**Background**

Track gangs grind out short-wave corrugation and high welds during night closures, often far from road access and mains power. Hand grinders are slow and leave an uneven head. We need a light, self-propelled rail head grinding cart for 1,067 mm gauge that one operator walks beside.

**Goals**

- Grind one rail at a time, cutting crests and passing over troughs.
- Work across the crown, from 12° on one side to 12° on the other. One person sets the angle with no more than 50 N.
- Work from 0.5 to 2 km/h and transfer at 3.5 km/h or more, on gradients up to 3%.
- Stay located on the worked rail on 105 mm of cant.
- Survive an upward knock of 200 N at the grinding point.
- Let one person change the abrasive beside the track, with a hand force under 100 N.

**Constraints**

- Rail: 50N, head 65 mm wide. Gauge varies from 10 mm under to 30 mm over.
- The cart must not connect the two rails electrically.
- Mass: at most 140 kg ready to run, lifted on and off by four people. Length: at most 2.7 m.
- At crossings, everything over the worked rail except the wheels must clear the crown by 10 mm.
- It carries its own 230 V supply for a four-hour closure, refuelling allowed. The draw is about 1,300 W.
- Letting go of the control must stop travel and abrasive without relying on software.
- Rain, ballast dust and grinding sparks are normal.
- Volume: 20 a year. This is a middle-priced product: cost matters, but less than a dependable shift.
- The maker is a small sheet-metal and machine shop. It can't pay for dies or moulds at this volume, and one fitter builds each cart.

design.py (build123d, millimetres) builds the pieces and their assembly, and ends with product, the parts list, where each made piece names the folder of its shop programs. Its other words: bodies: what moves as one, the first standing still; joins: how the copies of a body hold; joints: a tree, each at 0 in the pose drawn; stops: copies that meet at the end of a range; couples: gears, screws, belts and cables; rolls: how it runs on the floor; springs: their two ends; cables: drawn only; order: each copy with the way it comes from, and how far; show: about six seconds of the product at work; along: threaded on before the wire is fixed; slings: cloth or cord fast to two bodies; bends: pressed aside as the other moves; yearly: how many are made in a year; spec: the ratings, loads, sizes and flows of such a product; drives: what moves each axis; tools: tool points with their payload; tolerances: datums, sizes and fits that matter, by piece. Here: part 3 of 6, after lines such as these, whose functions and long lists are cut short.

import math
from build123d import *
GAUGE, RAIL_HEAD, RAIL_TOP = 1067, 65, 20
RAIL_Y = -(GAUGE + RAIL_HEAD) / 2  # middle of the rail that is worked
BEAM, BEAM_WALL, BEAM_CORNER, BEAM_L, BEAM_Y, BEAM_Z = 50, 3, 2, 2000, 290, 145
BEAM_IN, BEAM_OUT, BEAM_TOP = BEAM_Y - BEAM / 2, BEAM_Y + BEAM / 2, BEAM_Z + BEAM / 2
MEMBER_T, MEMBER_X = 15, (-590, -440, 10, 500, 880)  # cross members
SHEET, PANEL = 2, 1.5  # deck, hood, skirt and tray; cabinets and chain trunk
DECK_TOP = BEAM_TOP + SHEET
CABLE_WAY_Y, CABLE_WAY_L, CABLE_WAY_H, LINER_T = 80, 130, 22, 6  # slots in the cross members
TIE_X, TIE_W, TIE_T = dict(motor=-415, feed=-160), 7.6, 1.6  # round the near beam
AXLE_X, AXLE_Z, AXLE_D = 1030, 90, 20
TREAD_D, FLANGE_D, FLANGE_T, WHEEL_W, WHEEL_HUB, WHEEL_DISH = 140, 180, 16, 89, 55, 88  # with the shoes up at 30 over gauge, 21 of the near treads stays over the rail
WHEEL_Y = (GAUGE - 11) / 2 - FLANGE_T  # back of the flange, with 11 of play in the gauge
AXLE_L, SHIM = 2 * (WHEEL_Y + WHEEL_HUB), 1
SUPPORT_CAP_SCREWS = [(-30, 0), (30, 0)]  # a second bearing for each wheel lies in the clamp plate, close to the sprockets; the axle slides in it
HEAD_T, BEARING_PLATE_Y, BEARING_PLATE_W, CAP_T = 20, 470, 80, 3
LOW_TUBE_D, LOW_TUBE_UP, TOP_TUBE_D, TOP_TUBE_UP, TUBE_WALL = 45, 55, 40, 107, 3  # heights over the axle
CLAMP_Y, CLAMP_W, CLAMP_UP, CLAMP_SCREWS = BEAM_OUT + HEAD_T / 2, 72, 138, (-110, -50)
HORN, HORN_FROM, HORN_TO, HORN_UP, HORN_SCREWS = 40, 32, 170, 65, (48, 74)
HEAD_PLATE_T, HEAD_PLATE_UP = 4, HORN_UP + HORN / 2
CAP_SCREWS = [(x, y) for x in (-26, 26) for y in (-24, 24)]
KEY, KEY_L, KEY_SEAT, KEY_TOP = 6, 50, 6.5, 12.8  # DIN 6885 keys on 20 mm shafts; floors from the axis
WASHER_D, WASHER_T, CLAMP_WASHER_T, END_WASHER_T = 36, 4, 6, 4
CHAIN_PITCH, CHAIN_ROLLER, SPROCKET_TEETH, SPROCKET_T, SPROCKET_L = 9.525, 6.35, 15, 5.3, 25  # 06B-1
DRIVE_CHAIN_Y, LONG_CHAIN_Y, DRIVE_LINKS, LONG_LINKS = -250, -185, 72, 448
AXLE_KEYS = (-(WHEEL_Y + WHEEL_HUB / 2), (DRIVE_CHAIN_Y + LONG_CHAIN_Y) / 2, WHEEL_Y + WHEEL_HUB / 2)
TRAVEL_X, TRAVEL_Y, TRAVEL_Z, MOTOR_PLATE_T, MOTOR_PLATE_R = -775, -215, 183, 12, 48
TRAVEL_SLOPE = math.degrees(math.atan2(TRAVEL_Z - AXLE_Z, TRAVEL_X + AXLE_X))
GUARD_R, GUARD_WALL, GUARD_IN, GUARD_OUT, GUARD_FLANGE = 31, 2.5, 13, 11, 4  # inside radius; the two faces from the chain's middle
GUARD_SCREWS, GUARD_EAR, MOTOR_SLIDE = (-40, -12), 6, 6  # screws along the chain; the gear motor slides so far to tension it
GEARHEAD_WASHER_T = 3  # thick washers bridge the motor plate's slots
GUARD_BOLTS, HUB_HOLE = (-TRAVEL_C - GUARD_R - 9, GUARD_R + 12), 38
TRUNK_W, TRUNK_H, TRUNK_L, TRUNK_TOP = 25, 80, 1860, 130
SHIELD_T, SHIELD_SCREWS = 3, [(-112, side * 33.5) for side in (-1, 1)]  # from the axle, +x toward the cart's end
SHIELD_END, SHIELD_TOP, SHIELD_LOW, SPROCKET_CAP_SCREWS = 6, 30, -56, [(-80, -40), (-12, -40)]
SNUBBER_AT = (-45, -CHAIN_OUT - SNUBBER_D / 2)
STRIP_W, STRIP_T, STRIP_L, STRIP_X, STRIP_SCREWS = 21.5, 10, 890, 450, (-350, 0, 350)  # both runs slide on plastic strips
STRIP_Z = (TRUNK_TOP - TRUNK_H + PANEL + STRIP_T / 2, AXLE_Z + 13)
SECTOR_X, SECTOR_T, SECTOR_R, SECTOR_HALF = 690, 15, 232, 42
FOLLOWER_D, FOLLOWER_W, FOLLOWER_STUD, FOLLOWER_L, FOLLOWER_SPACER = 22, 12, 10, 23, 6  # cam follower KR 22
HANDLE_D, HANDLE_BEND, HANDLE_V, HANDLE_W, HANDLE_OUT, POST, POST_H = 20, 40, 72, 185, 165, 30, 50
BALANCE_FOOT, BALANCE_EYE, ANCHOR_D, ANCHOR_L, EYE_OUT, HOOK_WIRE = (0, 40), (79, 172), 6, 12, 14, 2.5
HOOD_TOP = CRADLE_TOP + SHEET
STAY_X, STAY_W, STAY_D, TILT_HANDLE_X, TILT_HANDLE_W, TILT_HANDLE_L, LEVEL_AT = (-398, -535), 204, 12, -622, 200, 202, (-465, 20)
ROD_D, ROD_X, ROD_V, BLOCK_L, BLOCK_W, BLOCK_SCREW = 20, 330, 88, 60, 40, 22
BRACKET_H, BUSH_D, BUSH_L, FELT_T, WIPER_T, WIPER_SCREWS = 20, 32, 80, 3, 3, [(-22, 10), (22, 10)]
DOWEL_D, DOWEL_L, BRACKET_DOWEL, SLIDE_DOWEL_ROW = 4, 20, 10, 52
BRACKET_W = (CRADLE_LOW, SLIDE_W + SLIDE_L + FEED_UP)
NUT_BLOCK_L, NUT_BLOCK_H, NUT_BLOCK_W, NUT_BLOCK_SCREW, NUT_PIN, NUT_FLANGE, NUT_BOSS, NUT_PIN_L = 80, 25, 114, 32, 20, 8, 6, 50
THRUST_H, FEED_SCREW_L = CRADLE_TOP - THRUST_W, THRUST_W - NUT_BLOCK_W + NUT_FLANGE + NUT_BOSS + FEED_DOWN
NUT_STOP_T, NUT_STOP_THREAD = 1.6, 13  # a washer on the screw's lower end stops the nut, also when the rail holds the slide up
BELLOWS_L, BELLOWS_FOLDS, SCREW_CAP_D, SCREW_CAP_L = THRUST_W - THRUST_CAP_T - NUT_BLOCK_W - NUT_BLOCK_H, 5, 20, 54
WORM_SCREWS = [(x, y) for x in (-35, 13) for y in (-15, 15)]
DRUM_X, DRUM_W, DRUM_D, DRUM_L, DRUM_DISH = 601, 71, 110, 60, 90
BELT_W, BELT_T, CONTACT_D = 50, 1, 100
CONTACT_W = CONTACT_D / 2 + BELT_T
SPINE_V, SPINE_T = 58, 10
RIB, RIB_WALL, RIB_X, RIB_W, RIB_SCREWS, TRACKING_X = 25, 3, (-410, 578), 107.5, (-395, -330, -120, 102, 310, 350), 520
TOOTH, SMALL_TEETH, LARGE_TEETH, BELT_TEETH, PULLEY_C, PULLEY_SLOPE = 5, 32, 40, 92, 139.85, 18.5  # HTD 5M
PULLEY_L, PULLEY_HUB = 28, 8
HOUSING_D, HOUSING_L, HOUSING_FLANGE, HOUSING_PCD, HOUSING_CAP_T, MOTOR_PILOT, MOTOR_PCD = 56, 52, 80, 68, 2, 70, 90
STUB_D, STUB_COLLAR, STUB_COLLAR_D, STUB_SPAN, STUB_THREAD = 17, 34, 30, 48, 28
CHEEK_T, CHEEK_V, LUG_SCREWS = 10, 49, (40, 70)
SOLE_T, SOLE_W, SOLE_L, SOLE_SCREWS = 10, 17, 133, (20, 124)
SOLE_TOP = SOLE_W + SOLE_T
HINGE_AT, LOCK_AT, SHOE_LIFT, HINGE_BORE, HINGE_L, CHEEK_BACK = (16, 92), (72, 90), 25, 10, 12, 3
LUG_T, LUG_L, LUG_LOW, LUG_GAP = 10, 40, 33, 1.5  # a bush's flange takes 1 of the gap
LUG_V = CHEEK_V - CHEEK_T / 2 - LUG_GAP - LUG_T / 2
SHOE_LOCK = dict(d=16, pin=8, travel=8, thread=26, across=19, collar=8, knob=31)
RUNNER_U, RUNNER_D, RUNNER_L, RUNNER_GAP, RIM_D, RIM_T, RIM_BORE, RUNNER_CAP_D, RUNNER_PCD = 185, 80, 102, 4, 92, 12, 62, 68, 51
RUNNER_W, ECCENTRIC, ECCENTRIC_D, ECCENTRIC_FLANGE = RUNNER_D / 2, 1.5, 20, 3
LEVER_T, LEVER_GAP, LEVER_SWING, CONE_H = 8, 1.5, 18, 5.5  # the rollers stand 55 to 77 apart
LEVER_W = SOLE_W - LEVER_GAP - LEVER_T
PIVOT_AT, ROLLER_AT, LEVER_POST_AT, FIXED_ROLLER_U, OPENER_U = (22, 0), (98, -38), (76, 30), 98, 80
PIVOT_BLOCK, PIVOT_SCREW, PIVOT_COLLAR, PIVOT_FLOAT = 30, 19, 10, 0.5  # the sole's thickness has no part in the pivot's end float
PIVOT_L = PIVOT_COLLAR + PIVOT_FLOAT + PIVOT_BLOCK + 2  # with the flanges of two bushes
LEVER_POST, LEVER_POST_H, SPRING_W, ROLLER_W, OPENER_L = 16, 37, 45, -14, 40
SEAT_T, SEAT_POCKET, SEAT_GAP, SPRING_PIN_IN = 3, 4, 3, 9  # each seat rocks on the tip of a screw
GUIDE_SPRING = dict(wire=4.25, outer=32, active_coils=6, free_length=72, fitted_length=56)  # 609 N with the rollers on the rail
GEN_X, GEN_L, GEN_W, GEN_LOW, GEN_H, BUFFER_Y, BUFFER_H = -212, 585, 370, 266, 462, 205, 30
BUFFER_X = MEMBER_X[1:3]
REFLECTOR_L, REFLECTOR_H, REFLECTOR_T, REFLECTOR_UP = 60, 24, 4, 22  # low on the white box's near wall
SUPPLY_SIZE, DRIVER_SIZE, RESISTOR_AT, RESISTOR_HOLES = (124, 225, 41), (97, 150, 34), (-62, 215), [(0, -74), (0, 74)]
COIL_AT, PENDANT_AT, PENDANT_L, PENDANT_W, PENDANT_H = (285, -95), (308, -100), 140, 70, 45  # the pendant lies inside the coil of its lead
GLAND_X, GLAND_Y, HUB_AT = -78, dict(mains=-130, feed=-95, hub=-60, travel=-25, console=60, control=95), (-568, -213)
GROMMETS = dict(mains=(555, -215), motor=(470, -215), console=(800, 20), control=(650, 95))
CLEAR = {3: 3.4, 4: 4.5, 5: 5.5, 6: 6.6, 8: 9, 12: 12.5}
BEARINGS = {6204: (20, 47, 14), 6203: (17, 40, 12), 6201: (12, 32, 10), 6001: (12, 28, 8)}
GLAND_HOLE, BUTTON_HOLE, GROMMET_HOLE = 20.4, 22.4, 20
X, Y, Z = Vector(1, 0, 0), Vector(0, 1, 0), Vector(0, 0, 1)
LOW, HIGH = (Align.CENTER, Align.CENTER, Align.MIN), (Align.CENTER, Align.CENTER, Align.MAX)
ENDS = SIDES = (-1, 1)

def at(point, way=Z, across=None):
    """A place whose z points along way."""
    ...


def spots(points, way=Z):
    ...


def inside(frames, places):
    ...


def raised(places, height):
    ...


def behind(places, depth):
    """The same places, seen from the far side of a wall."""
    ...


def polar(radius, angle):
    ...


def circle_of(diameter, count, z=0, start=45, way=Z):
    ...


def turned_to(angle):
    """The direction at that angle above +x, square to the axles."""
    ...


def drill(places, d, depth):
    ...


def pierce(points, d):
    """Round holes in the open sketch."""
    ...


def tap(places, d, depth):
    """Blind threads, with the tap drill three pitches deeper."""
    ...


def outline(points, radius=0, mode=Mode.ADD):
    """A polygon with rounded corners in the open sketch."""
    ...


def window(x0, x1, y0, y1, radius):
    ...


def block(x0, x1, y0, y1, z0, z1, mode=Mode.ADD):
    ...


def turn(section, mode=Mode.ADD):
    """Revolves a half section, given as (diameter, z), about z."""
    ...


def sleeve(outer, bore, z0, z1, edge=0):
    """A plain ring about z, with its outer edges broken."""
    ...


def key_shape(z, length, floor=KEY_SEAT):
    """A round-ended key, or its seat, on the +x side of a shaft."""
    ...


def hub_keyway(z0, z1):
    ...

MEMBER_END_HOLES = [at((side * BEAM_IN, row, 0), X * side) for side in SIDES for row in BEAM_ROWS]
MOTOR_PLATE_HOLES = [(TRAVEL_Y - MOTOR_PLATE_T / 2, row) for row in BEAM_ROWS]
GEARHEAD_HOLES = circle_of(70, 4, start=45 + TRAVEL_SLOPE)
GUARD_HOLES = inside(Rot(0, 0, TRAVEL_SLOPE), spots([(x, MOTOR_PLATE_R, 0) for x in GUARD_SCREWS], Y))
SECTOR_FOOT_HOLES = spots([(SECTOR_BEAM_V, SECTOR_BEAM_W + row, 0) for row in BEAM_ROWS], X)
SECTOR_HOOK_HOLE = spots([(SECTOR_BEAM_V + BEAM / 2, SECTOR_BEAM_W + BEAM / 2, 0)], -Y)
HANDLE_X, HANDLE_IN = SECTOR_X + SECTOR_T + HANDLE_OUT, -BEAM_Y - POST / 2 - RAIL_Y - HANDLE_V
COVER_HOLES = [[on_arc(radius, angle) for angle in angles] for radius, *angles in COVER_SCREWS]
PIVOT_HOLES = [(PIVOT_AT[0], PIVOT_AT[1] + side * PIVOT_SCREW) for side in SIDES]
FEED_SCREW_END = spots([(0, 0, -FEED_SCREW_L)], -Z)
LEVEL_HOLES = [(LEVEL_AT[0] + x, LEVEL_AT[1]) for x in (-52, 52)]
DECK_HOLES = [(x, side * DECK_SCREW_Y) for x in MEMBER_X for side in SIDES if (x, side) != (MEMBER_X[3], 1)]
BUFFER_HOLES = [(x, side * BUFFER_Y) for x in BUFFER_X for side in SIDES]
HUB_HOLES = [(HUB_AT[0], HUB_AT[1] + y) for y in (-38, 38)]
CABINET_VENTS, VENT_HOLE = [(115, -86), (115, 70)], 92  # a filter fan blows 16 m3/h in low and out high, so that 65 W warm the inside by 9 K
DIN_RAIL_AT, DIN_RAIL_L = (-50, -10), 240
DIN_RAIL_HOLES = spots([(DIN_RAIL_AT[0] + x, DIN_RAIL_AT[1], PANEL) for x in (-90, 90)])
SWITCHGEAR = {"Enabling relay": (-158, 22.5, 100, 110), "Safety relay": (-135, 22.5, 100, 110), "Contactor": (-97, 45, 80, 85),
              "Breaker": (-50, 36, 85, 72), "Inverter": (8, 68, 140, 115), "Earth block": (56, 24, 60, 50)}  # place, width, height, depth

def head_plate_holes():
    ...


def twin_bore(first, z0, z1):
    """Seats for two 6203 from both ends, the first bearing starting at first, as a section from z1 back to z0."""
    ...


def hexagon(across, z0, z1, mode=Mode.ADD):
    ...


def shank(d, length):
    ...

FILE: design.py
def make_tube_plug():
    with BuildPart() as plug:
        bore = TOP_TUBE_D - 2 * TUBE_WALL + 1  # squeezed in
        turn([(0, 0), (bore, 0), (bore, -4), (bore - 2, -6), (bore - 5, -6), (bore - 5, -2), (0, -2)])
    return plug.part


def make_filter_mat():
    with BuildPart() as mat:
        Box(104, 46, 6, align=LOW)
    return mat.part


def make_foam_frame(length, width, rim, height):
    """Foam tape, butted at the corners."""
    with BuildPart() as frame:
        with BuildSketch():
            Rectangle(length, width)
            Rectangle(length - 2 * rim, width - 2 * rim, mode=Mode.SUBTRACT)
        extrude(amount=height)
    return frame.part


def make_cable_tie(d, lead=0):
    """Drawn tight round the beam, a cable on its +y face and any three sensor leads on the other."""
    half = BEAM / 2
    with BuildPart() as tie:
        with BuildSketch():
            for t, mode in ((TIE_T, Mode.ADD), (0, Mode.SUBTRACT)):
                edge = half + t
                leads = [(side * 1.4 * lead, -edge - lead) for side in SIDES] if lead else []
                outline([(-edge, -edge), *leads, (edge, -edge), (edge, edge), (d / 4, edge + d), (-d / 4, edge + d), (-edge, edge)], mode=mode)
        extrude(amount=TIE_W / 2, both=True)
        block(half, half + 7.6, -6, 6, -6, 6)
    return tie.part


def make_flanged_bush(bore, length, flange):
    with BuildPart() as bush:
        turn([(bore, 1 - length), (bore + 1.6, 1 - length), (bore + 2, 1.6 - length), (bore + 2, 0), (flange, 0), (flange, 1), (bore, 1)])
    return bush.part


def make_dowel():
    with BuildPart() as dowel:
        sleeve(DOWEL_D, 0, -DOWEL_L, 0, 0.4)
    return dowel.part


def make_gear_lever(d, stud, stud_length, length, ball):
    with BuildPart() as lever:
        turn([*shank(stud, stud_length), (stud, 0), (d, 0), (d, length - ball / 2), (0, length - ball / 2)])
        with Locations((0, 0, length - ball / 2)):
            Sphere(ball / 2)
    return lever.part


def make_spring_anchor():
    """The spring's hook lies in the groove behind the head."""
    hook = ANCHOR_L
    with BuildPart() as anchor:
        turn([*shank(ANCHOR_D, 12), (ANCHOR_D, 0), (12, 0), (12, 1), (8, 1), (8, hook - 1.5), (ANCHOR_D, hook - 1.5), (ANCHOR_D, hook + 1.5), (12, hook + 1.5), (12, hook + 4), (0, hook + 4)])
        hexagon(4, hook + 1.5, hook + 4, Mode.SUBTRACT)
    return anchor.part


def make_spring_eye():
    """z = 0 is the middle of the eye."""
    with BuildPart() as eye:
        Sphere(7)
        Box(7, 14, 14, mode=Mode.INTERSECT)
        turn([*shank(6, 30), (6, -5), (0, -5)])
        drill([at((4, 0, 0), X)], 6, 8)
    return eye.part


def make_follower_stud():
    """z = 0 is the face that seats."""
    with BuildPart() as stud:
        turn([*shank(FOLLOWER_STUD, FOLLOWER_L), (FOLLOWER_STUD, 0), (17.5, 0), (17.5, 0.55), (13, 0.55), (13, FOLLOWER_W + 0.65), (17.5, FOLLOWER_W + 0.65), (17.5, FOLLOWER_W + 1.2), (0, FOLLOWER_W + 1.2)])
        hexagon(5, FOLLOWER_W - 3, FOLLOWER_W + 1.2, Mode.SUBTRACT)
    return stud.part


def make_follower_roller():
    with BuildPart() as roller:
        sleeve(FOLLOWER_D, 13.04, 0.6, FOLLOWER_W + 0.6, 0.3)
    return roller.part


def make_plunger_body(d, pin, thread, across, collar, **_):
    with BuildPart() as body:
        turn([*shank(d, thread), (d, 0), (0, 0)])
        hexagon(across, 0, collar)
        Cylinder(pin / 2 + 0.03, 3 * thread, mode=Mode.SUBTRACT)
    return body.part


def make_plunger_pin(out, pin, travel, thread, collar, knob, **_):
    """Out in its hole, or drawn back in its rest position."""
    low, neck = collar + travel * (not out), 0.6 * knob
    with BuildPart() as plunger:
        turn([*shank(pin, thread + travel * out), (pin, low), (neck, low), (neck, low + 7), (knob, low + 14), (knob, low + 18), (neck, low + 24), (0, low + 24)])
    return plunger.part


def make_star_knob():
    with BuildPart() as knob:
        turn([*shank(8, OPENER_L), (8, 0), (14, 0), (14, 10), (32, 10), (32, 19), (30, 20), (0, 20)])
        drill(circle_of(39, 7, 20), 11, 10)
    return knob.part


def make_bellows():
    pitch = (BELLOWS_L - 2) / BELLOWS_FOLDS
    folds = [(26 + 10 * (k % 2), 1 + k * pitch / 2) for k in range(2 * BELLOWS_FOLDS + 1)]
    with BuildPart() as bellows:
        turn([(24.5, 0), (32, 0), (32, 1), *folds, (32, BELLOWS_L - 1), (32, BELLOWS_L), (24.5, BELLOWS_L), *[(across - 1.5, z) for across, z in folds[::-1]]])
    return bellows.part


def make_screw_cap():
    bore = SCREW_CAP_D - 0.4  # stretched on
    with BuildPart() as cap:
        turn([(bore, 0), (bore + 3, 0), (bore + 3, SCREW_CAP_L - 1), (bore + 1, SCREW_CAP_L), (0, SCREW_CAP_L), (0, SCREW_CAP_L - 1.5), (bore, SCREW_CAP_L - 1.5)])
    return cap.part


def make_corner_seal(height):
    """A bead down the inside of a folded corner, whose outer edge is the z axis. It fills the bend relief too."""
    leg = PANEL + 7
    with BuildPart() as bead:
        with BuildSketch(Plane.XY.offset(2 * PANEL)):
            outline([(-PANEL, -PANEL), (-leg, -PANEL), (-PANEL, -leg)])
        extrude(amount=height - 2 * PANEL)
        block(-2 * PANEL, -0.4, -2 * PANEL, -0.4, PANEL, 3 * PANEL)
    return bead.part


def make_filter_vent(depth):
    """Louvres over a filter mat, with or without a fan behind. It snaps into the wall, whose outside is z = 0."""
    body = VENT_HOLE - 0.4
    with BuildPart() as vent:
        extrude(rounded_face(Plane.XY, 106, 106, 5), amount=10)
        extrude(rounded_face(Plane.XY, body, body, 2), amount=-depth)
        with Locations((0, 0, -PANEL)):
            Box(VENT_HOLE + 1.2, 16, 4, align=HIGH)  # barbs
            Box(16, VENT_HOLE + 1.2, 4, align=HIGH)
        with Locations((0, 0, 10)), GridLocations(0, 11, 1, 7):
            Box(78, 7, depth + 10, align=HIGH, mode=Mode.SUBTRACT)
    return vent.part


def make_earth_stud():
    with BuildPart() as stud:
        turn([(0, 0), (6.5, 0), (6.5, 1), (5, 1), (5, 9.5), (4, 10), (0, 10)])
    return stud.part


def make_rib_plug():
    bore = RIB - 2 * RIB_WALL + 0.6  # squeezed in
    with BuildPart() as plug:
        Box(RIB, RIB, 3, align=LOW)
        Box(bore, bore, 8, align=HIGH)
    return plug.part


def make_earth_tag():
    with BuildPart() as tag:
        sleeve(10, 5.3, 0, 0.8)
        block(4, 16, -2.5, 2.5, 0, 0.8)
        block(9, 16, -2.5, 2.5, 0, 4.5)
    return tag.part


def make_grommet():
    with BuildPart() as grommet:
        turn([(14, -4), (21, -4), (23, -SHEET), (GROMMET_HOLE, -SHEET), (GROMMET_HOLE, 0), (26, 0), (25, 2.5), (14, 2.5)])
    return grommet.part


def make_gland():
    with BuildPart() as gland:
        turn([(13, -10), (20, -10), (20, 0), (21, 0), (21, 22), (24, 22), (18, 27), (13, 27)])
        hexagon(25, 0, 6.5)
        hexagon(25, 11, 22)
        Cylinder(6.5, 60, mode=Mode.SUBTRACT)
    return gland.part


def make_buffer():
    with BuildPart() as buffer:
        turn([*shank(8, 23), (8, 0), (40, 0), (40, 2), (38, BUFFER_H / 2), (40, BUFFER_H - 2), (40, BUFFER_H), (8, BUFFER_H), (8, BUFFER_H + 23), (0, BUFFER_H + 23)])
    return buffer.part


def make_guide_rod():
    with BuildPart() as rod:
        sleeve(ROD_D - 0.02, 0, 0, BRACKET_W[1] + BRACKET_H - BRACKET_W[0], 0.5)  # g6, over the chrome
    return rod.part


def make_ball_bush():
    with BuildPart() as bush:
        sleeve(BUSH_D, ROD_D, 0, BUSH_L, 0.5)
    return bush.part


def make_clamp_lever():
    with BuildPart() as lever:
        for x, z, width, height in ((0, 18, 11.5, 9), (19, 22, 10, 8), (41, 31, 12, 8), (63, 35, 12.5, 7.5)):
            with BuildSketch(Plane((x, 0, z), x_dir=Y, z_dir=X)):
                Ellipse(width / 2, height / 2)
        loft()
        turn([*shank(8, 20), (8, 0), (13, 0), (13, 6), (18.5, 6), (16.5, 25), (14, 26), (0, 26)])
    return lever.part


# ======== Bought units

SPROCKET_R = CHAIN_PITCH / 2 / math.sin(math.pi / SPROCKET_TEETH)
TOOTH_ANGLE = 360 / SPROCKET_TEETH


def make_sprocket():
    """A tooth gap and the keyway point along +x."""
    seat = CHAIN_ROLLER / 2 + 0.1
    with BuildPart() as sprocket:
        with BuildSketch(Plane.XY.offset(-SPROCKET_T / 2)):
            Circle(SPROCKET_R + 1.9)
            with PolarLocations(SPROCKET_R, SPROCKET_TEETH):
                Circle(seat, mode=Mode.SUBTRACT)
                Polygon((-1.2, -2.9), (3, -5), (3, 5), (-1.2, 2.9), align=None, mode=Mode.SUBTRACT)
        extrude(amount=SPROCKET_T)
        sleeve(34, 0, 0, SPROCKET_L - SPROCKET_T / 2)
        Cylinder(AXLE_D / 2, 2 * SPROCKET_L, mode=Mode.SUBTRACT)
        hub_keyway(-SPROCKET_L, SPROCKET_L)
        drill([at((20, 0, SPROCKET_L / 2), X)], 6, 10)
    return sprocket.part


def make_chain(distance, links, slope):
    """Round two equal sprockets at x = 0 and x = distance."""
    run, wrap, rollers = (links - SPROCKET_TEETH) / 2, SPROCKET_TEETH / 2, []
    for k in range(links):
        half, s = divmod(k + slope / TOOTH_ANGLE, run + wrap)
        x, y = polar(SPROCKET_R, 90 - max(s - run, 0) * TOOTH_ANGLE)
        x += distance * min(s / run, 1)
        rollers.append((distance - x, -y, 0) if half == 1 else (x, y, 0))
    with BuildPart() as chain:
        with BuildSketch(Plane.XY.offset(-5.4), Plane.XY.offset(2.9)):
            with Locations((distance / 2, 0)):
                SlotCenterToCenter(distance, 2 * SPROCKET_R + 8.2)
                SlotCenterToCenter(distance, 2 * SPROCKET_R - 8.2, mode=Mode.SUBTRACT)
        extrude(amount=2.5)
        with BuildSketch(Plane.XY.offset(-2.9)):
            with Locations(*[roller for roller in rollers if min(roller[0], distance - roller[0]) < 145]):
                Circle(CHAIN_ROLLER / 2)
            if distance > 300:
                with Locations((distance / 2, SPROCKET_R), (distance / 2, -SPROCKET_R)):
                    Rectangle(distance - 300, CHAIN_ROLLER)
        extrude(amount=5.8)
    return chain.part


def make_gearhead():
    """z = 0 is the mounting face."""
    with BuildPart() as gearhead:
        turn([(20.1, 3), (40, 3), (40, 0), (80, 0), (80, -14), (76, -14), (76, -52), (80, -52), (80, -64), (0, -64), (0, -40), (20.1, -40)])
        drill(GEARHEAD_HOLES, 6, 12)
    return gearhead.part


def make_travel_motor():
    with BuildPart() as motor:
        turn([(0, -64), (80, -64), (80, -74), (76, -74), (76, -150), (80, -150), (80, -160), (0, -160)])
        with Locations((0, 0, -112)), PolarLocations(38, 12, start_angle=15):
            Box(5, 4, 76)  # cooling ribs
        with Locations(at((30, 0, -155), X)):
            Cylinder(10, 25, align=LOW)  # socket for power, Hall sensors and brake
    return motor.part


def make_travel_brake():
    with BuildPart() as brake:
        turn([(0, -166), (62, -166), (62, -192), (56, -195), (0, -195)])
        sleeve(50, 0, -166, -160)
        block(-4, 4, 25, 52, -182, -178)  # hand release
    return brake.part


def motor_shaft(d, inside_length, length, key_z, key_length):
    sleeve(d, 0, -inside_length, length, 0.5)
    extrude(key_shape(key_z, key_length, 0), amount=d / 2 + 2.5)


def make_travel_shaft():
    with BuildPart() as shaft:
        motor_shaft(AXLE_D, 39.9, 38, 25, 22)
    return shaft.part


def make_belt_motor():
    """80 mm flange; z = 0 is its mounting face."""
    with BuildPart() as motor:
        with BuildSketch():
            RectangleRounded(80, 80, 5)
            pierce([p.position for p in circle_of(MOTOR_PCD, 4)], CLEAR[6])
        extrude(amount=-8)
        with BuildSketch(Plane.XY.offset(-8)):
            RegularPolygon(38.5, 8, major_radius=False, rotation=22.5)
        extrude(amount=-117)
        Cylinder(MOTOR_PILOT / 2 - 0.02, 3, align=LOW)
        with Locations(at((0, 30, -102), Y)):
            Cylinder(10, 26, align=LOW)  # socket
        drill([at((0, 0, 3))], 19.1, 63)
    return motor.part


def make_belt_motor_shaft():
    with BuildPart() as shaft:
        motor_shaft(19, 59.9, 36, 22, 25)
    return shaft.part


def pitch_radius(teeth):
    return teeth * TOOTH / (2 * math.pi)


def make_pulley(teeth, bore, hub, on_motor):
    """Its hub ends on z = 0; a groove and the keyway point along +x. The motor's has a set screw and no flanges, so that the belt slides on."""
    r = pitch_radius(teeth) - 0.57
    with BuildPart() as pulley:
        with BuildSketch(Plane.XY.offset(PULLEY_HUB + 1.5)):
            Circle(r)
            with PolarLocations(r, teeth):
                Polygon((-2.2, -1), (0.3, -2.1), (0.3, 2.1), (-2.2, 1), align=None, mode=Mode.SUBTRACT)
        extrude(amount=PULLEY_L - PULLEY_HUB - 3)
        for z in (PULLEY_HUB, PULLEY_L - 1.5):
            sleeve(2 * r + (-5 if on_motor else 7), 0, z, z + 1.5)
        sleeve(hub, 0, 0, PULLEY_HUB)
        Cylinder(bore / 2, PULLEY_L, align=LOW, mode=Mode.SUBTRACT)
        block(0, bore / 2 + 2.8, -KEY / 2, KEY / 2, 0, PULLEY_L, Mode.SUBTRACT)
        if on_motor:
            drill([at((hub / 2, 0, PULLEY_HUB / 2), X)], 5, (hub - bore) / 2)
    return pulley.part


def on_toothed_belt(s, out):
    """The point s along the belt, clockwise from the top of the small pulley, and out from its pitch line."""
    r1, r2 = pitch_radius(SMALL_TEETH), pitch_radius(LARGE_TEETH)
    lean = math.asin((r1 - r2) / PULLEY_C)
    run, wrap = PULLEY_C * math.cos(lean), r2 * (math.pi - 2 * lean)
    if s < run + wrap:
        angle, along = math.pi / 2 - lean - max(s - run, 0) / r2, min(s / run, 1)
    else:
        angle, along = lean - math.pi / 2 - max(s - 2 * run - wrap, 0) / r1, max(1 - (s - run - wrap) / run, 0)
    r = r1 + (r2 - r1) * along + out
    return PULLEY_C * along + r * math.cos(angle), r * math.sin(angle)


def make_toothed_belt():
    flank = ((-1.7, -0.6), (-0.8, -2.55), (0.8, -2.55), (1.7, -0.6))
    with BuildPart() as belt:
        with BuildSketch():
            outline([on_toothed_belt(k * TOOTH, 1.2) for k in range(BELT_TEETH)])
            outline([on_toothed_belt((k + 0.5) * TOOTH + s, out) for k in range(BELT_TEETH) for s, out in flank], mode=Mode.SUBTRACT)
        extrude(amount=7.5, both=True)
    return belt.part


def make_abrasive_belt():
    """Round both drums and under the contact wheel, in (x, w)."""
    def loop(thickness, mode):
        r, contact = DRUM_D / 2 + thickness, CONTACT_D / 2 + thickness
        drop = DRUM_W - CONTACT_W
        sag = math.degrees(math.atan2(drop, DRUM_X) + math.asin((contact - r) / math.hypot(DRUM_X, drop)))
        (a, b), (c, d) = polar(r, sag - 90), polar(contact, sag - 90)
        edges = [Edge.make_line((0, DRUM_W + r), (end * DRUM_X, DRUM_W + r)) for end in ENDS]
        edges += [Edge.make_three_point_arc((end * DRUM_X, DRUM_W + r), (end * (DRUM_X + r), DRUM_W), (end * (DRUM_X + a), DRUM_W + b)) for end in ENDS]
        edges += [Edge.make_line((end * (DRUM_X + a), DRUM_W + b), (end * c, CONTACT_W + d)) for end in ENDS]
        edges += [Edge.make_three_point_arc((-c, CONTACT_W + d), (0, CONTACT_W - contact), (c, CONTACT_W + d))]
        make_face(edges, mode=mode)

    with BuildPart() as belt:
        with BuildSketch():
            loop(BELT_T, Mode.ADD)
            loop(0, Mode.SUBTRACT)
        extrude(amount=BELT_W / 2, both=True)
    return belt.part


def make_contact_hub():
    half = STUB_SPAN / 2
    with BuildPart() as hub:
        turn([(CONTACT_D - 20, -half), (CONTACT_D - 20, half), *twin_bore(-half, -half, half)])
    return hub.part


def make_contact_tyre():
    with BuildPart() as tyre:
        sleeve(CONTACT_D, CONTACT_D - 20, -BELT_W / 2, BELT_W / 2, 1)
    return tyre.part


def make_feed_screw():
    """z = 0 is its shoulder under the bearing. The top is threaded M12 x 1, and bored with a flat for the motor's shaft; the lower end is tapped M6."""
    top = THRUST_H + 1
    with BuildPart() as screw:
        turn([(0, -FEED_SCREW_L), (12, -FEED_SCREW_L), (16, 2 - FEED_SCREW_L), (16, 0), (12, 0), (12, top), (0, top)])
        with BuildSketch(Plane.XY.offset(top)):
            Circle(4.03)
            window(3.03, 6, -5, 5, 0.1)
        extrude(amount=-11, mode=Mode.SUBTRACT)
        tap(FEED_SCREW_END, 6, NUT_STOP_THREAD)
    return screw.part


def make_feed_nut():
    with BuildPart() as nut:
        with BuildSketch():
            SlotOverall(2 * NUT_PIN + 16, 28)
            pierce([(side * NUT_PIN, 0) for side in SIDES], 6.1)
        extrude(amount=-NUT_FLANGE)
        Cylinder(12, 22, align=LOW)
        Cylinder(SCREW_CAP_D / 2, NUT_FLANGE + NUT_BOSS, align=HIGH)
        Cylinder(8.05, 60, mode=Mode.SUBTRACT)
    return nut.part


def make_feed_motor():
    """z = 0 is the worm box's mounting face; the motor and its encoder lie toward -x."""
    with BuildPart() as motor:
        with BuildSketch():
            with Locations((-11, 0)):
                RectangleRounded(58, 40, 3)
        extrude(amount=-33)
        with Locations(at((-40, 0, -16.5), -X)):
            Cylinder(15.75, 52, align=LOW)
            Cylinder(14, 68, align=LOW)
        Cylinder(6.5, 1, align=LOW)
        drill([at((0, 0, 1))], 8.1, 31)
        drill(spots([(x, y, 0) for x, y in WORM_SCREWS]), 4, 6)
    return motor.part


def make_feed_motor_shaft():
    with BuildPart() as shaft:
        sleeve(8, 0, -29.9, 15, 0.4)
        block(3, 5, -4, 4, 3, 15, Mode.SUBTRACT)
    return shaft.part


def make_sensor():
    """M12 x 1 barrel with its plug; z = 0 is the face that senses."""
    with BuildPart() as sensor:
        turn([(0, 0), (12, 0), (12, 32), (11, 32), (11, 42), (7, 46), (0, 46)])
    return sensor.part


def make_inclinometer():
    with BuildPart() as level:
        with BuildSketch():
            RectangleRounded(116, 46, 5)
            pierce([(x - LEVEL_AT[0], 0) for x, _ in LEVEL_HOLES], CLEAR[4])
        extrude(amount=3)
        with BuildSketch():
            RectangleRounded(88, 46, 5)
        extrude(amount=28)
        fillet(level.edges().group_by(Axis.Z)[-1], 2)
        with Locations(at((44, 13, 16), X)):
            Cylinder(6, 16, align=LOW)  # socket
    return level.part


HUB_PORTS = (-24, -8, 8, 24)


def make_sensor_hub():
    with BuildPart() as hub:
        with BuildSketch():
            RectangleRounded(44, 92, 8)
            pierce([(0, y - HUB_AT[1]) for _, y in HUB_HOLES], CLEAR[4])
        extrude(amount=18)
        fillet(hub.faces().sort_by(Axis.Z)[-1].outer_wire().edges(), 3)
        with Locations(*[(0, y, 18) for y in HUB_PORTS]):
            Cylinder(6, 6, align=LOW)
    return hub.part


def make_din_rail():
    with BuildPart() as rail:  # EN 60715, 35 x 7.5
        with BuildSketch(Plane.YZ):
            outline([(-13.5, 0), (13.5, 0), (13.5, 6.5), (17.5, 6.5), (17.5, 7.5), (12.5, 7.5), (12.5, 1), (-12.5, 1), (-12.5, 7.5), (-17.5, 7.5), (-17.5, 6.5), (-13.5, 6.5)])
        extrude(amount=DIN_RAIL_L / 2, both=True)
        drill(spots([(p.position.X - DIN_RAIL_AT[0], 0, 1) for p in DIN_RAIL_HOLES]), CLEAR[4], 1)
    return rail.part


def make_switchgear(name):
    """It snaps over the lips of the rail, whose foot is z = 0; the terminals are on its two shoulders."""
    _, width, height, depth = SWITCHGEAR[name]
    with BuildPart() as device:
        block(-width / 2, width / 2, -height / 2, height / 2, 3.5, depth - 20)
        block(-width / 2, width / 2, 18 - height / 2, height / 2 - 18, 3.5, depth)
        block(-width, width, -16.9, 16.9, 0, 7.5, Mode.SUBTRACT)
        block(-width, width, -17.5, 17.5, 6.5, 7.5, Mode.SUBTRACT)
        drill(spots([(x * width / 4, y * (height / 2 - 9), depth - 20) for x in SIDES for y in SIDES]), 5.5, 4)
    return device.part

def make_panel_device(head, height):
    """Button or switch for a 22 mm hole."""
    with BuildPart() as device:
        turn([(0, -42), (18, -42), (18, -16), (22, -16), (22, 0), (29, 0), (29, 0.3 * height), (20, 0.3 * height), (20, 0.5 * height), (head, 0.5 * height), (head, 0.8 * height), (0.7 * head, height), (0, height)])
    return device.part


def make_case(length, width, height, holes):
    """Power supply or motor driver: a vented case with a terminal step at +y and threads in its base."""
    with BuildPart() as case:
        Box(length, width, height, align=LOW)
        block(-length / 2, length / 2, width / 2 - 17, width / 2, 16, height, Mode.SUBTRACT)
        with Locations((0, -10, height)), GridLocations(10, 0, 7, 1):
            Box(4, width / 2, 2, mode=Mode.SUBTRACT)
        drill(spots([(9.5 * k, width / 2 - 8, 16) for k in range(-4, 5)]), 6.5, 2)
        drill(holes, 4, 6)
    return case.part


def make_brake_resistor():
    with BuildPart() as resistor:
        Box(40, 165, 2, align=LOW)
        Box(40, 130, 20, align=LOW)
        with Locations((0, 0, 20)), GridLocations(7, 0, 5, 1):
            Box(3, 130, 4, mode=Mode.SUBTRACT)
        drill(spots([(x, y, 2) for x, y in RESISTOR_HOLES]), CLEAR[4], 2)
    return resistor.part


def make_pendant():
    """It lies on its back, with its lead at -x."""
    with BuildPart() as pendant:
        with BuildSketch():
            RectangleRounded(PENDANT_L, PENDANT_W, 14)
        extrude(amount=PENDANT_H)
        fillet(pendant.edges().group_by(Axis.Z)[-1], 5)
        block(-12, 18, -24, 24, PENDANT_H - 1, PENDANT_H, Mode.SUBTRACT)  # display
        block(-30, -18, -24, 24, PENDANT_H, PENDANT_H + 2)  # travel and feed keys
        with Locations((-48, 0, PENDANT_H)):
            Cylinder(10, 12, align=LOW)  # speed knob
        block(-45, 15, PENDANT_W / 2, PENDANT_W / 2 + 6, 14, 30)  # enabling switch
        with Locations(at((-PENDANT_L / 2, 0, PENDANT_H / 2), -X)):
            Cylinder(9, 18, align=LOW)  # cord grip
    return pendant.part


def make_pendant_button():
    with BuildPart() as button:
        turn([(0, 0), (20, 0), (20, 10), (32, 10), (32, 17), (24, 21), (0, 21)])
    return button.part


def make_reflector():
    with BuildPart() as reflector:
        extrude(rounded_face(Plane.XY, REFLECTOR_L, REFLECTOR_H, 4), amount=REFLECTOR_T)
        chamfer(reflector.edges().group_by(Axis.Z)[-1], 1)
    return reflector.part


def make_lamp():
    """Work lamp on a hollow M20 foot; it shines along +x."""
    with BuildPart() as lamp:
        turn([(0, -14), (20, -14), (20, 0), (34, 0), (34, 6), (22, 10), (22, 45), (0, 45)])
        with BuildSketch(Plane.XY.offset(72)):
            with BuildLine():
                ThreePointArc((-36, 0), (-22, 28), (8, 40))
                Polyline((8, 40), (26, 40), (26, 34), (23, 34), (23, 0), (-36, 0))
            make_face()
        revolve(axis=Axis((0, 0, 72), X))
    return lamp.part


# ---- Generator, bought whole. z = 0 is its casing's lower edge, and x = 0 its middle.
GEN_FOOT = DECK_TOP + BUFFER_H - GEN_LOW
GEN_RAIL_Y, GEN_TUBE, GEN_HOOP_X, GEN_HOOP_H, GEN_PAN = 170, 22, GEN_L / 2 + 22, 345, 40
GEN_ROWS = [(0, 0, 0, 0), (330, 3, 3, 2), (GEN_H, 16, 20, 12)]  # height; how far front, rear and sides lean in
GEN_SOCKET, GEN_MUFFLER = (-110, 70), (190, 215)
GEN_DOOR, GEN_PANEL = (-106, 332, 104, 172), (404, 270, 62)  # x, z, length, height; z, width, height
GEN_SCREWS = [at((x, side * (GEN_W / 2 - 3), 204), Y * side) for x in (-239, 111) for side in SIDES]  # the side covers' screws, in shallow recesses


def rounded_face(where, length, width, radius):
    with BuildSketch(where) as face:
        RectangleRounded(length, width, radius)
    return face.sketch


def generator_body(wall):
    rows = [(min(z, GEN_H - wall), front + wall, rear + wall, side + wall) for z, front, rear, side in GEN_ROWS]
    sections = [rounded_face(Pos((front - rear) / 2, 0, z), GEN_L - front - rear, GEN_W - 2 * side, 30 - wall).wire() for z, front, rear, side in rows]
    body = Solid.make_loft(sections, ruled=True)
    return body.fillet(22 - wall, body.edges().group_by(Axis.Z)[-1])


def generator_fittings(mode=Mode.ADD, which=("door", "panel")):
    if "door" in which:
        x, z, length, height = GEN_DOOR
        extrude(rounded_face(at((x, 14 - GEN_W / 2, z), -Y), length, height, 6), amount=14, mode=mode)
    if "panel" in which:
        z, width, height = GEN_PANEL
        extrude(rounded_face(at((-GEN_L / 2 - 14, 0, z), X), width, height, 10), amount=34, mode=mode)


def make_generator_casing():
    with BuildPart() as casing:
        add(generator_body(0))
        with BuildSketch(Plane.XY.offset(GEN_H)):
            RectangleRounded(130, 210, 30)
        extrude(amount=-10, mode=Mode.SUBTRACT)  # well for the filler and the lifting eye
        with Locations(*spots([(0, side * (GEN_W / 2 - 26), 40) for side in SIDES], X)):
            Cylinder(27.5, GEN_L - 90)  # a shallow pressed bead on each side
        with Locations(at((GEN_DOOR[0], 8 - GEN_W / 2, GEN_DOOR[1] + GEN_DOOR[3] / 2 + 6), X)):
            Cylinder(7, 44)  # the door's hinge
        with Locations(at((GEN_L / 2 - 2, *GEN_SOCKET), X)):
            Cylinder(24, 17, align=LOW)  # outlet with its plug
            Cylinder(16, 52, align=LOW)
        add(generator_body(3) - Solid.make_box(136, 216, 26, Plane((-68, -108, GEN_H - 13))), mode=Mode.SUBTRACT)
        generator_fittings(Mode.SUBTRACT)
        drill(raised(GEN_SCREWS, 3), 16, 3)
        with BuildSketch(Plane.YZ.offset(-GEN_L / 2)):
            with Locations((142, 46)):
                SlotOverall(62, 16, rotation=90)
        extrude(amount=8, mode=Mode.SUBTRACT)  # sight slot for the oil level
        with BuildSketch(Plane.XZ.offset(10 - GEN_W / 2)):
            with Locations(GEN_MUFFLER), GridLocations(0, 18, 1, 13):
                SlotOverall(124, 10)
        extrude(amount=-20, mode=Mode.SUBTRACT)  # cooling air and exhaust leave on the far side, away from cabinet and operator
        drill([at((GEN_MUFFLER[0], GEN_W / 2, GEN_MUFFLER[1]), Y)], 36, 10)
    return casing.part


def make_generator_door():
    x, z, length, _ = GEN_DOOR
    with BuildPart() as door:
        generator_fittings(which=("door",))
        drill([at((x + length / 2 - 14, -GEN_W / 2, z + 6), -Y)], 14, 3)
    return door.part


def make_generator_screw():
    with BuildPart() as head:
        turn([(0, 0), (13, 0), (13, 1), (9, 3.5), (0, 3.5)])
        hexagon(4, 1, 3.5, Mode.SUBTRACT)
    return head.part


def make_generator_panel():
    z, width, _ = GEN_PANEL
    with BuildPart() as panel:
        generator_fittings(which=("panel",))
        with Locations((-GEN_L / 2 - 14, 0, z)), GridLocations(0, 62, 1, 4):
            Box(10, 46, 30, mode=Mode.SUBTRACT)  # switches and meter
    return panel.part


def make_generator_frame():
    low, r = -GEN_TUBE / 2, GEN_TUBE / 2
    front, rear = [[(end * GEN_HOOP_X, side * GEN_RAIL_Y * end, z) for side, z in ((1, low), (1, GEN_HOOP_H), (-1, GEN_HOOP_H), (-1, low))] for end in ENDS]
    with BuildPart() as frame:
        with BuildLine():
            FilletPolyline((0, -GEN_RAIL_Y, low), *front, *rear, (-1, -GEN_RAIL_Y, low), radius=26)
        with BuildSketch(Plane((0, -GEN_RAIL_Y, low), z_dir=X)):
            Circle(r)
        sweep()
        block(-GEN_L / 2 + 4, GEN_L / 2 - 4, 6 - GEN_RAIL_Y, GEN_RAIL_Y - 6, -GEN_PAN, 0)  # pan
        for end in ENDS:
            for side in SIDES:  # carrying grips, folded down
                with Locations((end * (GEN_HOOP_X + 28), side * GEN_RAIL_Y, 15)):
                    Cylinder(r - 1, 170, align=LOW)
                block(end * GEN_HOOP_X, end * (GEN_HOOP_X + 42), side * GEN_RAIL_Y - 8, side * GEN_RAIL_Y + 8, 165, 192)
        for x in BUFFER_X:
            block(x - GEN_X - 22, x - GEN_X + 22, -BUFFER_Y - 22, BUFFER_Y + 22, GEN_FOOT, GEN_FOOT + 6)
            block(x - GEN_X - 22, x - GEN_X + 22, -150, 150, GEN_FOOT, -GEN_PAN)
        drill(spots([(x - GEN_X, y, GEN_FOOT + 6) for x, y in BUFFER_HOLES]), CLEAR[8], 6)
        for side in SIDES:  # lugs for the roller
            block(-GEN_L / 2 - 48, -GEN_L / 2 + 10, side * 66, side * 71, -GEN_PAN - 10, -22)
    return frame.part


def make_generator_roller():
    with BuildPart() as roller:
        with Locations(at((-GEN_L / 2 - 36, 0, -GEN_PAN), Y)):
            Cylinder(27, 128)
            Cylinder(8, 132)
        fillet(roller.edges().filter_by(lambda edge: edge.length > 150), 5)
    return roller.part


def make_generator_eye():
    with BuildPart() as eye:
        with BuildLine(Plane.XZ):
            FilletPolyline((2, GEN_H - 10), (2, GEN_H + 44), (42, GEN_H + 44), (42, GEN_H - 10), radius=16)
        with BuildSketch(Plane.XY.offset(GEN_H - 10)):
            with Locations((2, 0)):
                Circle(4)
        sweep()
        block(-45, 55, -85, 85, GEN_H - 10, GEN_H - 4)
        with Locations((-10, 50, GEN_H - 4)):
            Cylinder(27, 8, align=LOW)  # filler cap
    return eye.part


def make_generator_engine():  # crankcase, finned cylinder, alternator, air cleaner and muffler
    with BuildPart() as engine:
        block(-40, 90, -85, 85, 0, 60)
        with Locations(at((-40, 0, 115), X)):
            Cylinder(85, 130, align=LOW)
            Cylinder(100, 105, align=HIGH)
        with Locations(Pos(25, 0, 115) * Rot(25, 0, 0)):
            Cylinder(34, 190, align=LOW)
            with Locations(*[(0, 0, z) for z in range(95, 170, 12)]):
                Box(95, 95, 3)
        block(-110, -20, -165, -75, 150, 270)
        with Locations(at((GEN_MUFFLER[0], -120, GEN_MUFFLER[1]), Y)):
            Cylinder(55, 240, align=LOW)
            Cylinder(12, 120 + GEN_W / 2, align=LOW)  # tail pipe
        drill([at((GEN_MUFFLER[0], GEN_W / 2, GEN_MUFFLER[1]), Y)], 21, 60)
        with Locations(at((25, -55, 230), X)):
            Cylinder(13, 165, align=LOW)
    return engine.part


def make_generator_tank():
    with BuildPart() as tank:
        block(-230, 110, -150, 150, 345, GEN_H - 13)
        fillet(tank.edges(), 20)
    return tank.part


def make_generator_inverter():
    with BuildPart() as inverter:
        block(-260, -225, -120, 120, 0, 170)
        with Locations((-215, 0, 85)), GridLocations(0, 20, 1, 12):
            Box(20, 3, 170)
    return inverter.part


# ======== Where the copies go. As a rule a copy's own z is the way that it comes from.

HEAD = Pos(0, RAIL_Y, RAIL_TOP)
CORNERS = [(end, side) for end in ENDS for side in SIDES]  # front near, front far, rear near, rear far
place = {}


def across(x=0, v=0, w=0, angle=0):
    """In the head, with z toward the outside of the track and x at that angle."""
    return HEAD * at((x, v, w), -Y, turned_to(angle))


def upright(end, x, y, z):
    """For a sketch whose x points to that end of the cart and whose y points up."""
    return at((end * x, y, z), -Y * end, X * end)


def level(end, x, y, z, side=1):
    """For a flat sketch whose x points to that end and whose y to that side."""
    return at((end * x, y, z), Z * end * side, X * end)


def on_plate(points, v, way):
    return inside(HEAD, spots([(x, v, w) for x, w in points], way))


def on_hood(points, height=0):
    return inside(HEAD, spots([(x, v, HOOD_TOP + height) for x, v in points]))


def on_deck(points, height=0):
    return spots([(x, y, DECK_TOP + height) for x, y in points])


def on_shoes(points, way=Z):
    """Places (u, v, w) on the front and the rear shoe; +x of way points outward."""
    return [HEAD * at((end * (SECTOR_X + SECTOR_T + u), v, w), Vector(end * way.X, way.Y, way.Z)) for end in ENDS for u, v, w in points]


# ---- Chassis
place["Near beam"], place["Far beam"] = [Pos(0, -BEAM_Y, BEAM_Z)], [Pos(0, BEAM_Y, BEAM_Z)]
place["Cross member"] = [at((x, 0, BEAM_Z), X) for x in MEMBER_X]
place["Member screw"] = inside(place["Cross member"], raised(MEMBER_END_HOLES, BEAM_WALL))
place["Chain trunk"] = [Pos(0, LONG_CHAIN_Y, TRUNK_TOP - TRUNK_H / 2)]
place["Trunk screw"] = spots([(x, LONG_CHAIN_Y, TRUNK_TOP - PANEL) for x in MEMBER_X], -Z)
place["Chain strip"] = [Pos(end * STRIP_X, LONG_CHAIN_Y, z) for end in ENDS for z in STRIP_Z]
place["Strip screw"] = inside(place["Chain strip"], spots([(x, TRUNK_W / 2, 0) for x in STRIP_SCREWS], Y))
place["Strip nut"] = behind(place["Strip screw"], TRUNK_W)
place["Deck"] = [Pos(0, 0, BEAM_TOP)]
place["Deck screw"], place["Grommet"] = on_deck(DECK_HOLES), on_deck(GROMMETS.values())
place["Cable liner"] = [at((x, side * CABLE_WAY_Y, BEAM_Z), X, Y * side) for side, members in ((-1, MEMBER_X), (1, MEMBER_X[-1:])) for x in members]
place["Motor cable tie"], place["Feed cable tie"] = [[at((x, -BEAM_Y, BEAM_Z), X, -Y)] for x in TIE_X.values()]

# ---- Wheel heads
place["Clamp plate"] = [upright(end, AXLE_X, side * CLAMP_Y, AXLE_Z) for end, side in CORNERS]
place["Clamp plate screw"] = [at((end * (AXLE_X + x), side * (BEAM_OUT - BEAM_WALL), BEAM_Z), -Y * side) for end, side in CORNERS for x in CLAMP_SCREWS]
place["Support cap"] = raised(place["Clamp plate"], HEAD_T / 2)
place["Support cap screw"] = inside(place["Support cap"], spots([(x, y, SHEET) for x, y in SUPPORT_CAP_SCREWS]))
place["Support bearing"] = place["Support race"] = raised(place["Support cap"], -BEARINGS[6204][2])
place["Low tube"] = [at((end * AXLE_X, 0, AXLE_Z + LOW_TUBE_UP), Y) for end in ENDS]
place["Top tube"] = [at((end * AXLE_X, 0, AXLE_Z + TOP_TUBE_UP), Y) for end in ENDS]
place["Top tube screw"] = inside(place["Clamp plate"], [at((CLAMP_W / 2, TOP_TUBE_UP, 0), X)])
place["Tube plug"] = [at((end * AXLE_X, side * (CLAMP_Y + HEAD_T / 2), AXLE_Z + TOP_TUBE_UP), Y * side) for end, side in CORNERS]
place["Horn"] = [level(end, AXLE_X, side * (CLAMP_Y + HEAD_T / 2 + HORN / 2), AXLE_Z + HORN_UP, side) for end, side in CORNERS]
place["Horn screw"] = inside(place["Horn"], spots([(x, -HORN / 2 - HEAD_T, 0) for x in HORN_SCREWS], -Y))
place["Bearing plate"] = [at((end * AXLE_X, side * (BEARING_PLATE_Y - HEAD_T / 2), AXLE_Z), Y * side, -X * side) for end, side in CORNERS]
place["Low tube screw"] = inside(place["Bearing plate"], [at((BEARING_PLATE_W / 2, LOW_TUBE_UP, 0), X)])
place["Bearing cap"] = raised(place["Bearing plate"], HEAD_T / 2)
place["Cap screw"] = inside(place["Bearing cap"], spots([(x, y, CAP_T) for x, y in CAP_SCREWS]))
place["Axle bearing"] = place["Axle bearing race"] = raised(place["Bearing cap"], -BEARINGS[6204][2])
place["Wheel spacer"], place["V-ring"] = place["Bearing cap"], raised(place["Bearing cap"], CAP_T)
place["Head plate"] = [level(end, AXLE_X, 0, AXLE_Z + HEAD_PLATE_UP + HEAD_PLATE_T / 2, side) for end, side in CORNERS]
place["Head plate screw"] = spots([(end * (AXLE_X + x), side * y, AXLE_Z + HEAD_PLATE_UP + HEAD_PLATE_T) for end, side in CORNERS for x, y in head_plate_holes()])

# ---- Axles and travel drive. Half a tooth lies between the keys at the two ends of a chain.
KEY_WAY = {-1: turned_to(90), 1: turned_to(90 + TOOTH_ANGLE / 2)}
TRAVEL = at((TRAVEL_X, TRAVEL_Y, TRAVEL_Z), -Y)
place["Axle"] = [at((end * AXLE_X, 0, AXLE_Z), Y, KEY_WAY[end]) for end in ENDS]
place["Sprocket key"] = inside(place["Axle"], [at((KEY_SEAT, 0, AXLE_KEYS[1]), X, Z)])
place["Wheel key"] = inside(place["Axle"], [at((KEY_SEAT, 0, z), X, Z) for z in AXLE_KEYS[::2]])
WHEELS = [at((end * AXLE_X, side * WHEEL_Y, AXLE_Z), Y * side, KEY_WAY[end]) for end, side in CORNERS]
place["Near wheel"], place["Far wheel"] = WHEELS[::2], WHEELS[1::2]
place["Axle shim"], place["Axle spring"], place["Hub washer"] = raised(WHEELS[::2], -SHIM), raised(WHEELS[1::2], -SHIM), raised(WHEELS, WHEEL_HUB)
place["Wheel screw"] = raised(place["Hub washer"], WASHER_T)
place["Sprocket"] = [at((-AXLE_X, DRIVE_CHAIN_Y, AXLE_Z), Y, KEY_WAY[-1]), *[at((end * AXLE_X, LONG_CHAIN_Y, AXLE_Z), -Y, KEY_WAY[end]) for end in ENDS],
                     at((TRAVEL_X, DRIVE_CHAIN_Y, TRAVEL_Z), Y, KEY_WAY[1])]
place["Sprocket screw"] = inside(place["Sprocket"], [at((KEY_SEAT + KEY + 5, 0, SPROCKET_L / 2), X)])
place["Drive chain"] = [at((-AXLE_X, DRIVE_CHAIN_Y, AXLE_Z), -Y, turned_to(TRAVEL_SLOPE))]
place["Long chain"] = [at((-AXLE_X, LONG_CHAIN_Y, AXLE_Z), -Y)]
place["Sprocket shield"] = [upright(end, AXLE_X, LONG_CHAIN_Y + side * (TRUNK_W + SHIELD_T) / 2, AXLE_Z) for end, side in CORNERS]
place["Sprocket cap"] = [upright(end, AXLE_X, LONG_CHAIN_Y, AXLE_Z) for end in ENDS]
SHIELD_BOLTS, SNUBBERS, CAP_BOLTS = [spots([(end * (AXLE_X + x), LONG_CHAIN_Y, AXLE_Z + z) for end in ENDS for x, z in points], Y) for points in (SHIELD_SCREWS, [SNUBBER_AT], SPROCKET_CAP_SCREWS)]
place["Trunk spacer"], place["Snubber"] = raised(SHIELD_BOLTS, PANEL - TRUNK_W / 2), raised(SNUBBERS, -TRUNK_W / 2)
place["Snubber sleeve"], place["Snubber washer"] = place["Snubber"], raised(SNUBBERS, TRUNK_W / 2 + SHIELD_T)
place["Shield screw"], place["Shield washer"] = raised(SHIELD_BOLTS + raised(SNUBBERS, 1) + CAP_BOLTS, TRUNK_W / 2 + SHIELD_T), behind(SHIELD_BOLTS + SNUBBERS + CAP_BOLTS, TRUNK_W / 2 + SHIELD_T)
place["Shield nut"] = raised(place["Shield washer"], 1)
place["Gearhead"] = place["Travel motor"] = place["Travel brake"] = [TRAVEL]
place["Travel shaft"] = [at(TRAVEL.position, -Y, KEY_WAY[1])]
place["Motor plate"] = raised([TRAVEL], MOTOR_PLATE_T / 2)
place["Motor plate screw"] = spots([(MEMBER_X[0] + MEMBER_T / 2, y, BEAM_Z + row) for y, row in MOTOR_PLATE_HOLES], X)
place["Gearhead washer"] = inside(TRAVEL, raised(GEARHEAD_HOLES, MOTOR_PLATE_T))
place["Gearhead screw"] = raised(place["Gearhead washer"], GEARHEAD_WASHER_T)
place["Chain guard"] = place["Chain pan"] = [TRAVEL * Pos(0, 0, TRAVEL_Y - DRIVE_CHAIN_Y) * Rot(0, 0, TRAVEL_SLOPE)]
place["Pan screw"] = inside(place["Chain pan"], spots([(x, -GUARD_EAR, 0) for x in GUARD_BOLTS], -Y))
place["Pan nut"] = behind(place["Pan screw"], 2 * GUARD_EAR)
place["Guard screw"] = inside(place["Motor plate"], raised(GUARD_HOLES, GUARD_FLANGE))

# ---- Sectors, handles and shoes
place["Sector"] = [HEAD * at((end * (SECTOR_X + SECTOR_T / 2), 0, 0), X) for end in ENDS]
place["Sector screw"] = inside(place["Sector"], raised(SECTOR_FOOT_HOLES + SECTOR_HOOK_HOLE, BEAM_WALL))
place["Outer slot cover"] = place["Inner slot cover"] = [HEAD * at((end * (SECTOR_X + SECTOR_T + SHEET / 2), 0, 0), X) for end in ENDS]
place["Cover screw"] = on_shoes([(SHEET, *point) for holes in COVER_HOLES for point in holes], X)
place["Handle"] = [HEAD * level(end, SECTOR_X + SECTOR_T, HANDLE_V, HANDLE_W) for end in ENDS]
place["Handle screw"] = on_shoes([(-SECTOR_T, HANDLE_V, HANDLE_W)], -X)
place["Handle post"] = [Pos(end * HANDLE_X, -BEAM_Y, BEAM_TOP) for end in ENDS]
place["Post foot screw"] = behind(place["Handle post"], BEAM_WALL)
place["Post screw"] = inside(place["Handle post"], [at((0, POST / 2, HANDLE_W + RAIL_TOP - BEAM_TOP), Y)])
for name, v in (("Outer cheek", -CHEEK_V), ("Inner cheek", CHEEK_V), ("Outer lug", -LUG_V), ("Inner lug", LUG_V)):
    place[name] = [HEAD * upright(end, SECTOR_X + SECTOR_T, v, 0) for end in ENDS]
for name, w in (("Sole", SOLE_W + SOLE_T / 2), ("Guide lever", LEVER_W + LEVER_T / 2)):
    place[name] = [HEAD * level(end, SECTOR_X + SECTOR_T, 0, w) for end in ENDS]
CHEEK_OUT = CHEEK_V + CHEEK_T / 2
place["Lug screw"] = on_shoes([(LUG_L, side * LUG_V, row) for side in SIDES for row in LUG_SCREWS], X)
place["Sole screw"] = on_shoes([(u, side * CHEEK_V, SOLE_W) for u in SOLE_SCREWS for side in SIDES], -Z)
place["Hinge bush"] = [where for side in SIDES for where in on_shoes([(HINGE_AT[0], side * (CHEEK_OUT - CHEEK_T), HINGE_AT[1])], -Y * side)]  # outer, then inner
place["Hinge screw"] = behind(place["Hinge bush"], HINGE_L - LUG_GAP)
place["Shoe lock"] = place["Shoe lock pin"] = on_shoes([(LOCK_AT[0], CHEEK_OUT - CHEEK_T + SHOE_LOCK["thread"], LOCK_AT[1])], Y)
place["Plunger nut"] = on_shoes([(LOCK_AT[0], CHEEK_OUT, LOCK_AT[1])], Y)
place["Pivot block"], place["Lever pivot"] = on_shoes([(*PIVOT_AT, SOLE_TOP)]), on_shoes([(*PIVOT_AT, LEVER_W + LEVER_T)])
place["Pivot block screw"] = on_shoes([(*point, SOLE_TOP + PIVOT_BLOCK) for point in PIVOT_HOLES])
place["Pivot bush"] = raised(place["Pivot block"], PIVOT_BLOCK) + behind(place["Pivot block"], 0)
place["Pivot washer"] = raised(place["Lever pivot"], PIVOT_L)
place["Pivot screw"] = raised(place["Pivot washer"], END_WASHER_T)
place["Lever post"] = on_shoes([(*LEVER_POST_AT, LEVER_W + LEVER_T)])
place["Lever post screw"] = on_shoes([(*LEVER_POST_AT, LEVER_W), (*PIVOT_AT, LEVER_W)], -Z)
SPRING_U, SPRING_V = LEVER_POST_AT[0], LEVER_POST_AT[1] - LEVER_POST / 2 - SEAT_GAP - SEAT_T
place["Guide spring"] = on_shoes([(SPRING_U, SPRING_V, SPRING_W)], -Y)
place["Spring seat"] = raised(place["Guide spring"], -SEAT_T) + behind(place["Guide spring"], -GUIDE_SPRING["fitted_length"] - SEAT_T)  # on the lever, then on the cheek
place["Spring pin"], place["Preload screw"] = raised(place["Spring seat"][:2], SEAT_POCKET), behind(place["Spring seat"][2:], 25 - SEAT_POCKET)
place["Stop screw"] = on_shoes([(OPENER_U, LEVER_POST_AT[1] + LEVER_POST / 2 + OPENER_L, SPRING_W)], Y)  # screwed in, it opens the rollers and holds them so
place["Shoe lock nut"] = on_shoes([(SPRING_U, -CHEEK_OUT, SPRING_W)], -Y)
place["Roller bush"] = on_shoes([(*ROLLER_AT, ROLLER_W)]) + on_shoes([(FIXED_ROLLER_U, CHEEK_V, ROLLER_W)])  # sprung, then fixed
place["Guide roller"] = place["Guide roller race"] = place["Roller bush"]
place["Roller cone"] = behind(place["Roller bush"], 0)
place["Sprung roller screw"], place["Fixed roller screw"] = raised(place["Roller cone"][:2], CONE_H), raised(place["Roller cone"][2:], CONE_H)
place["Roller spacer"] = on_shoes([(FIXED_ROLLER_U, CHEEK_V, LEVER_W)])

# ---- Stub axles: two runners, the contact wheel and the idler
place["Stub axle"] = on_shoes([(RUNNER_U, CHEEK_V - CHEEK_T / 2, RUNNER_W)], -Y) + [across(0, SPINE_V, CONTACT_W), across(DRUM_X, SPINE_V, DRUM_W)]
place["Eccentric bush"] = [HEAD * at((end * (SECTOR_X + SECTOR_T + RUNNER_U - ECCENTRIC), CHEEK_OUT, RUNNER_W), Y, X * end) for end in ENDS]
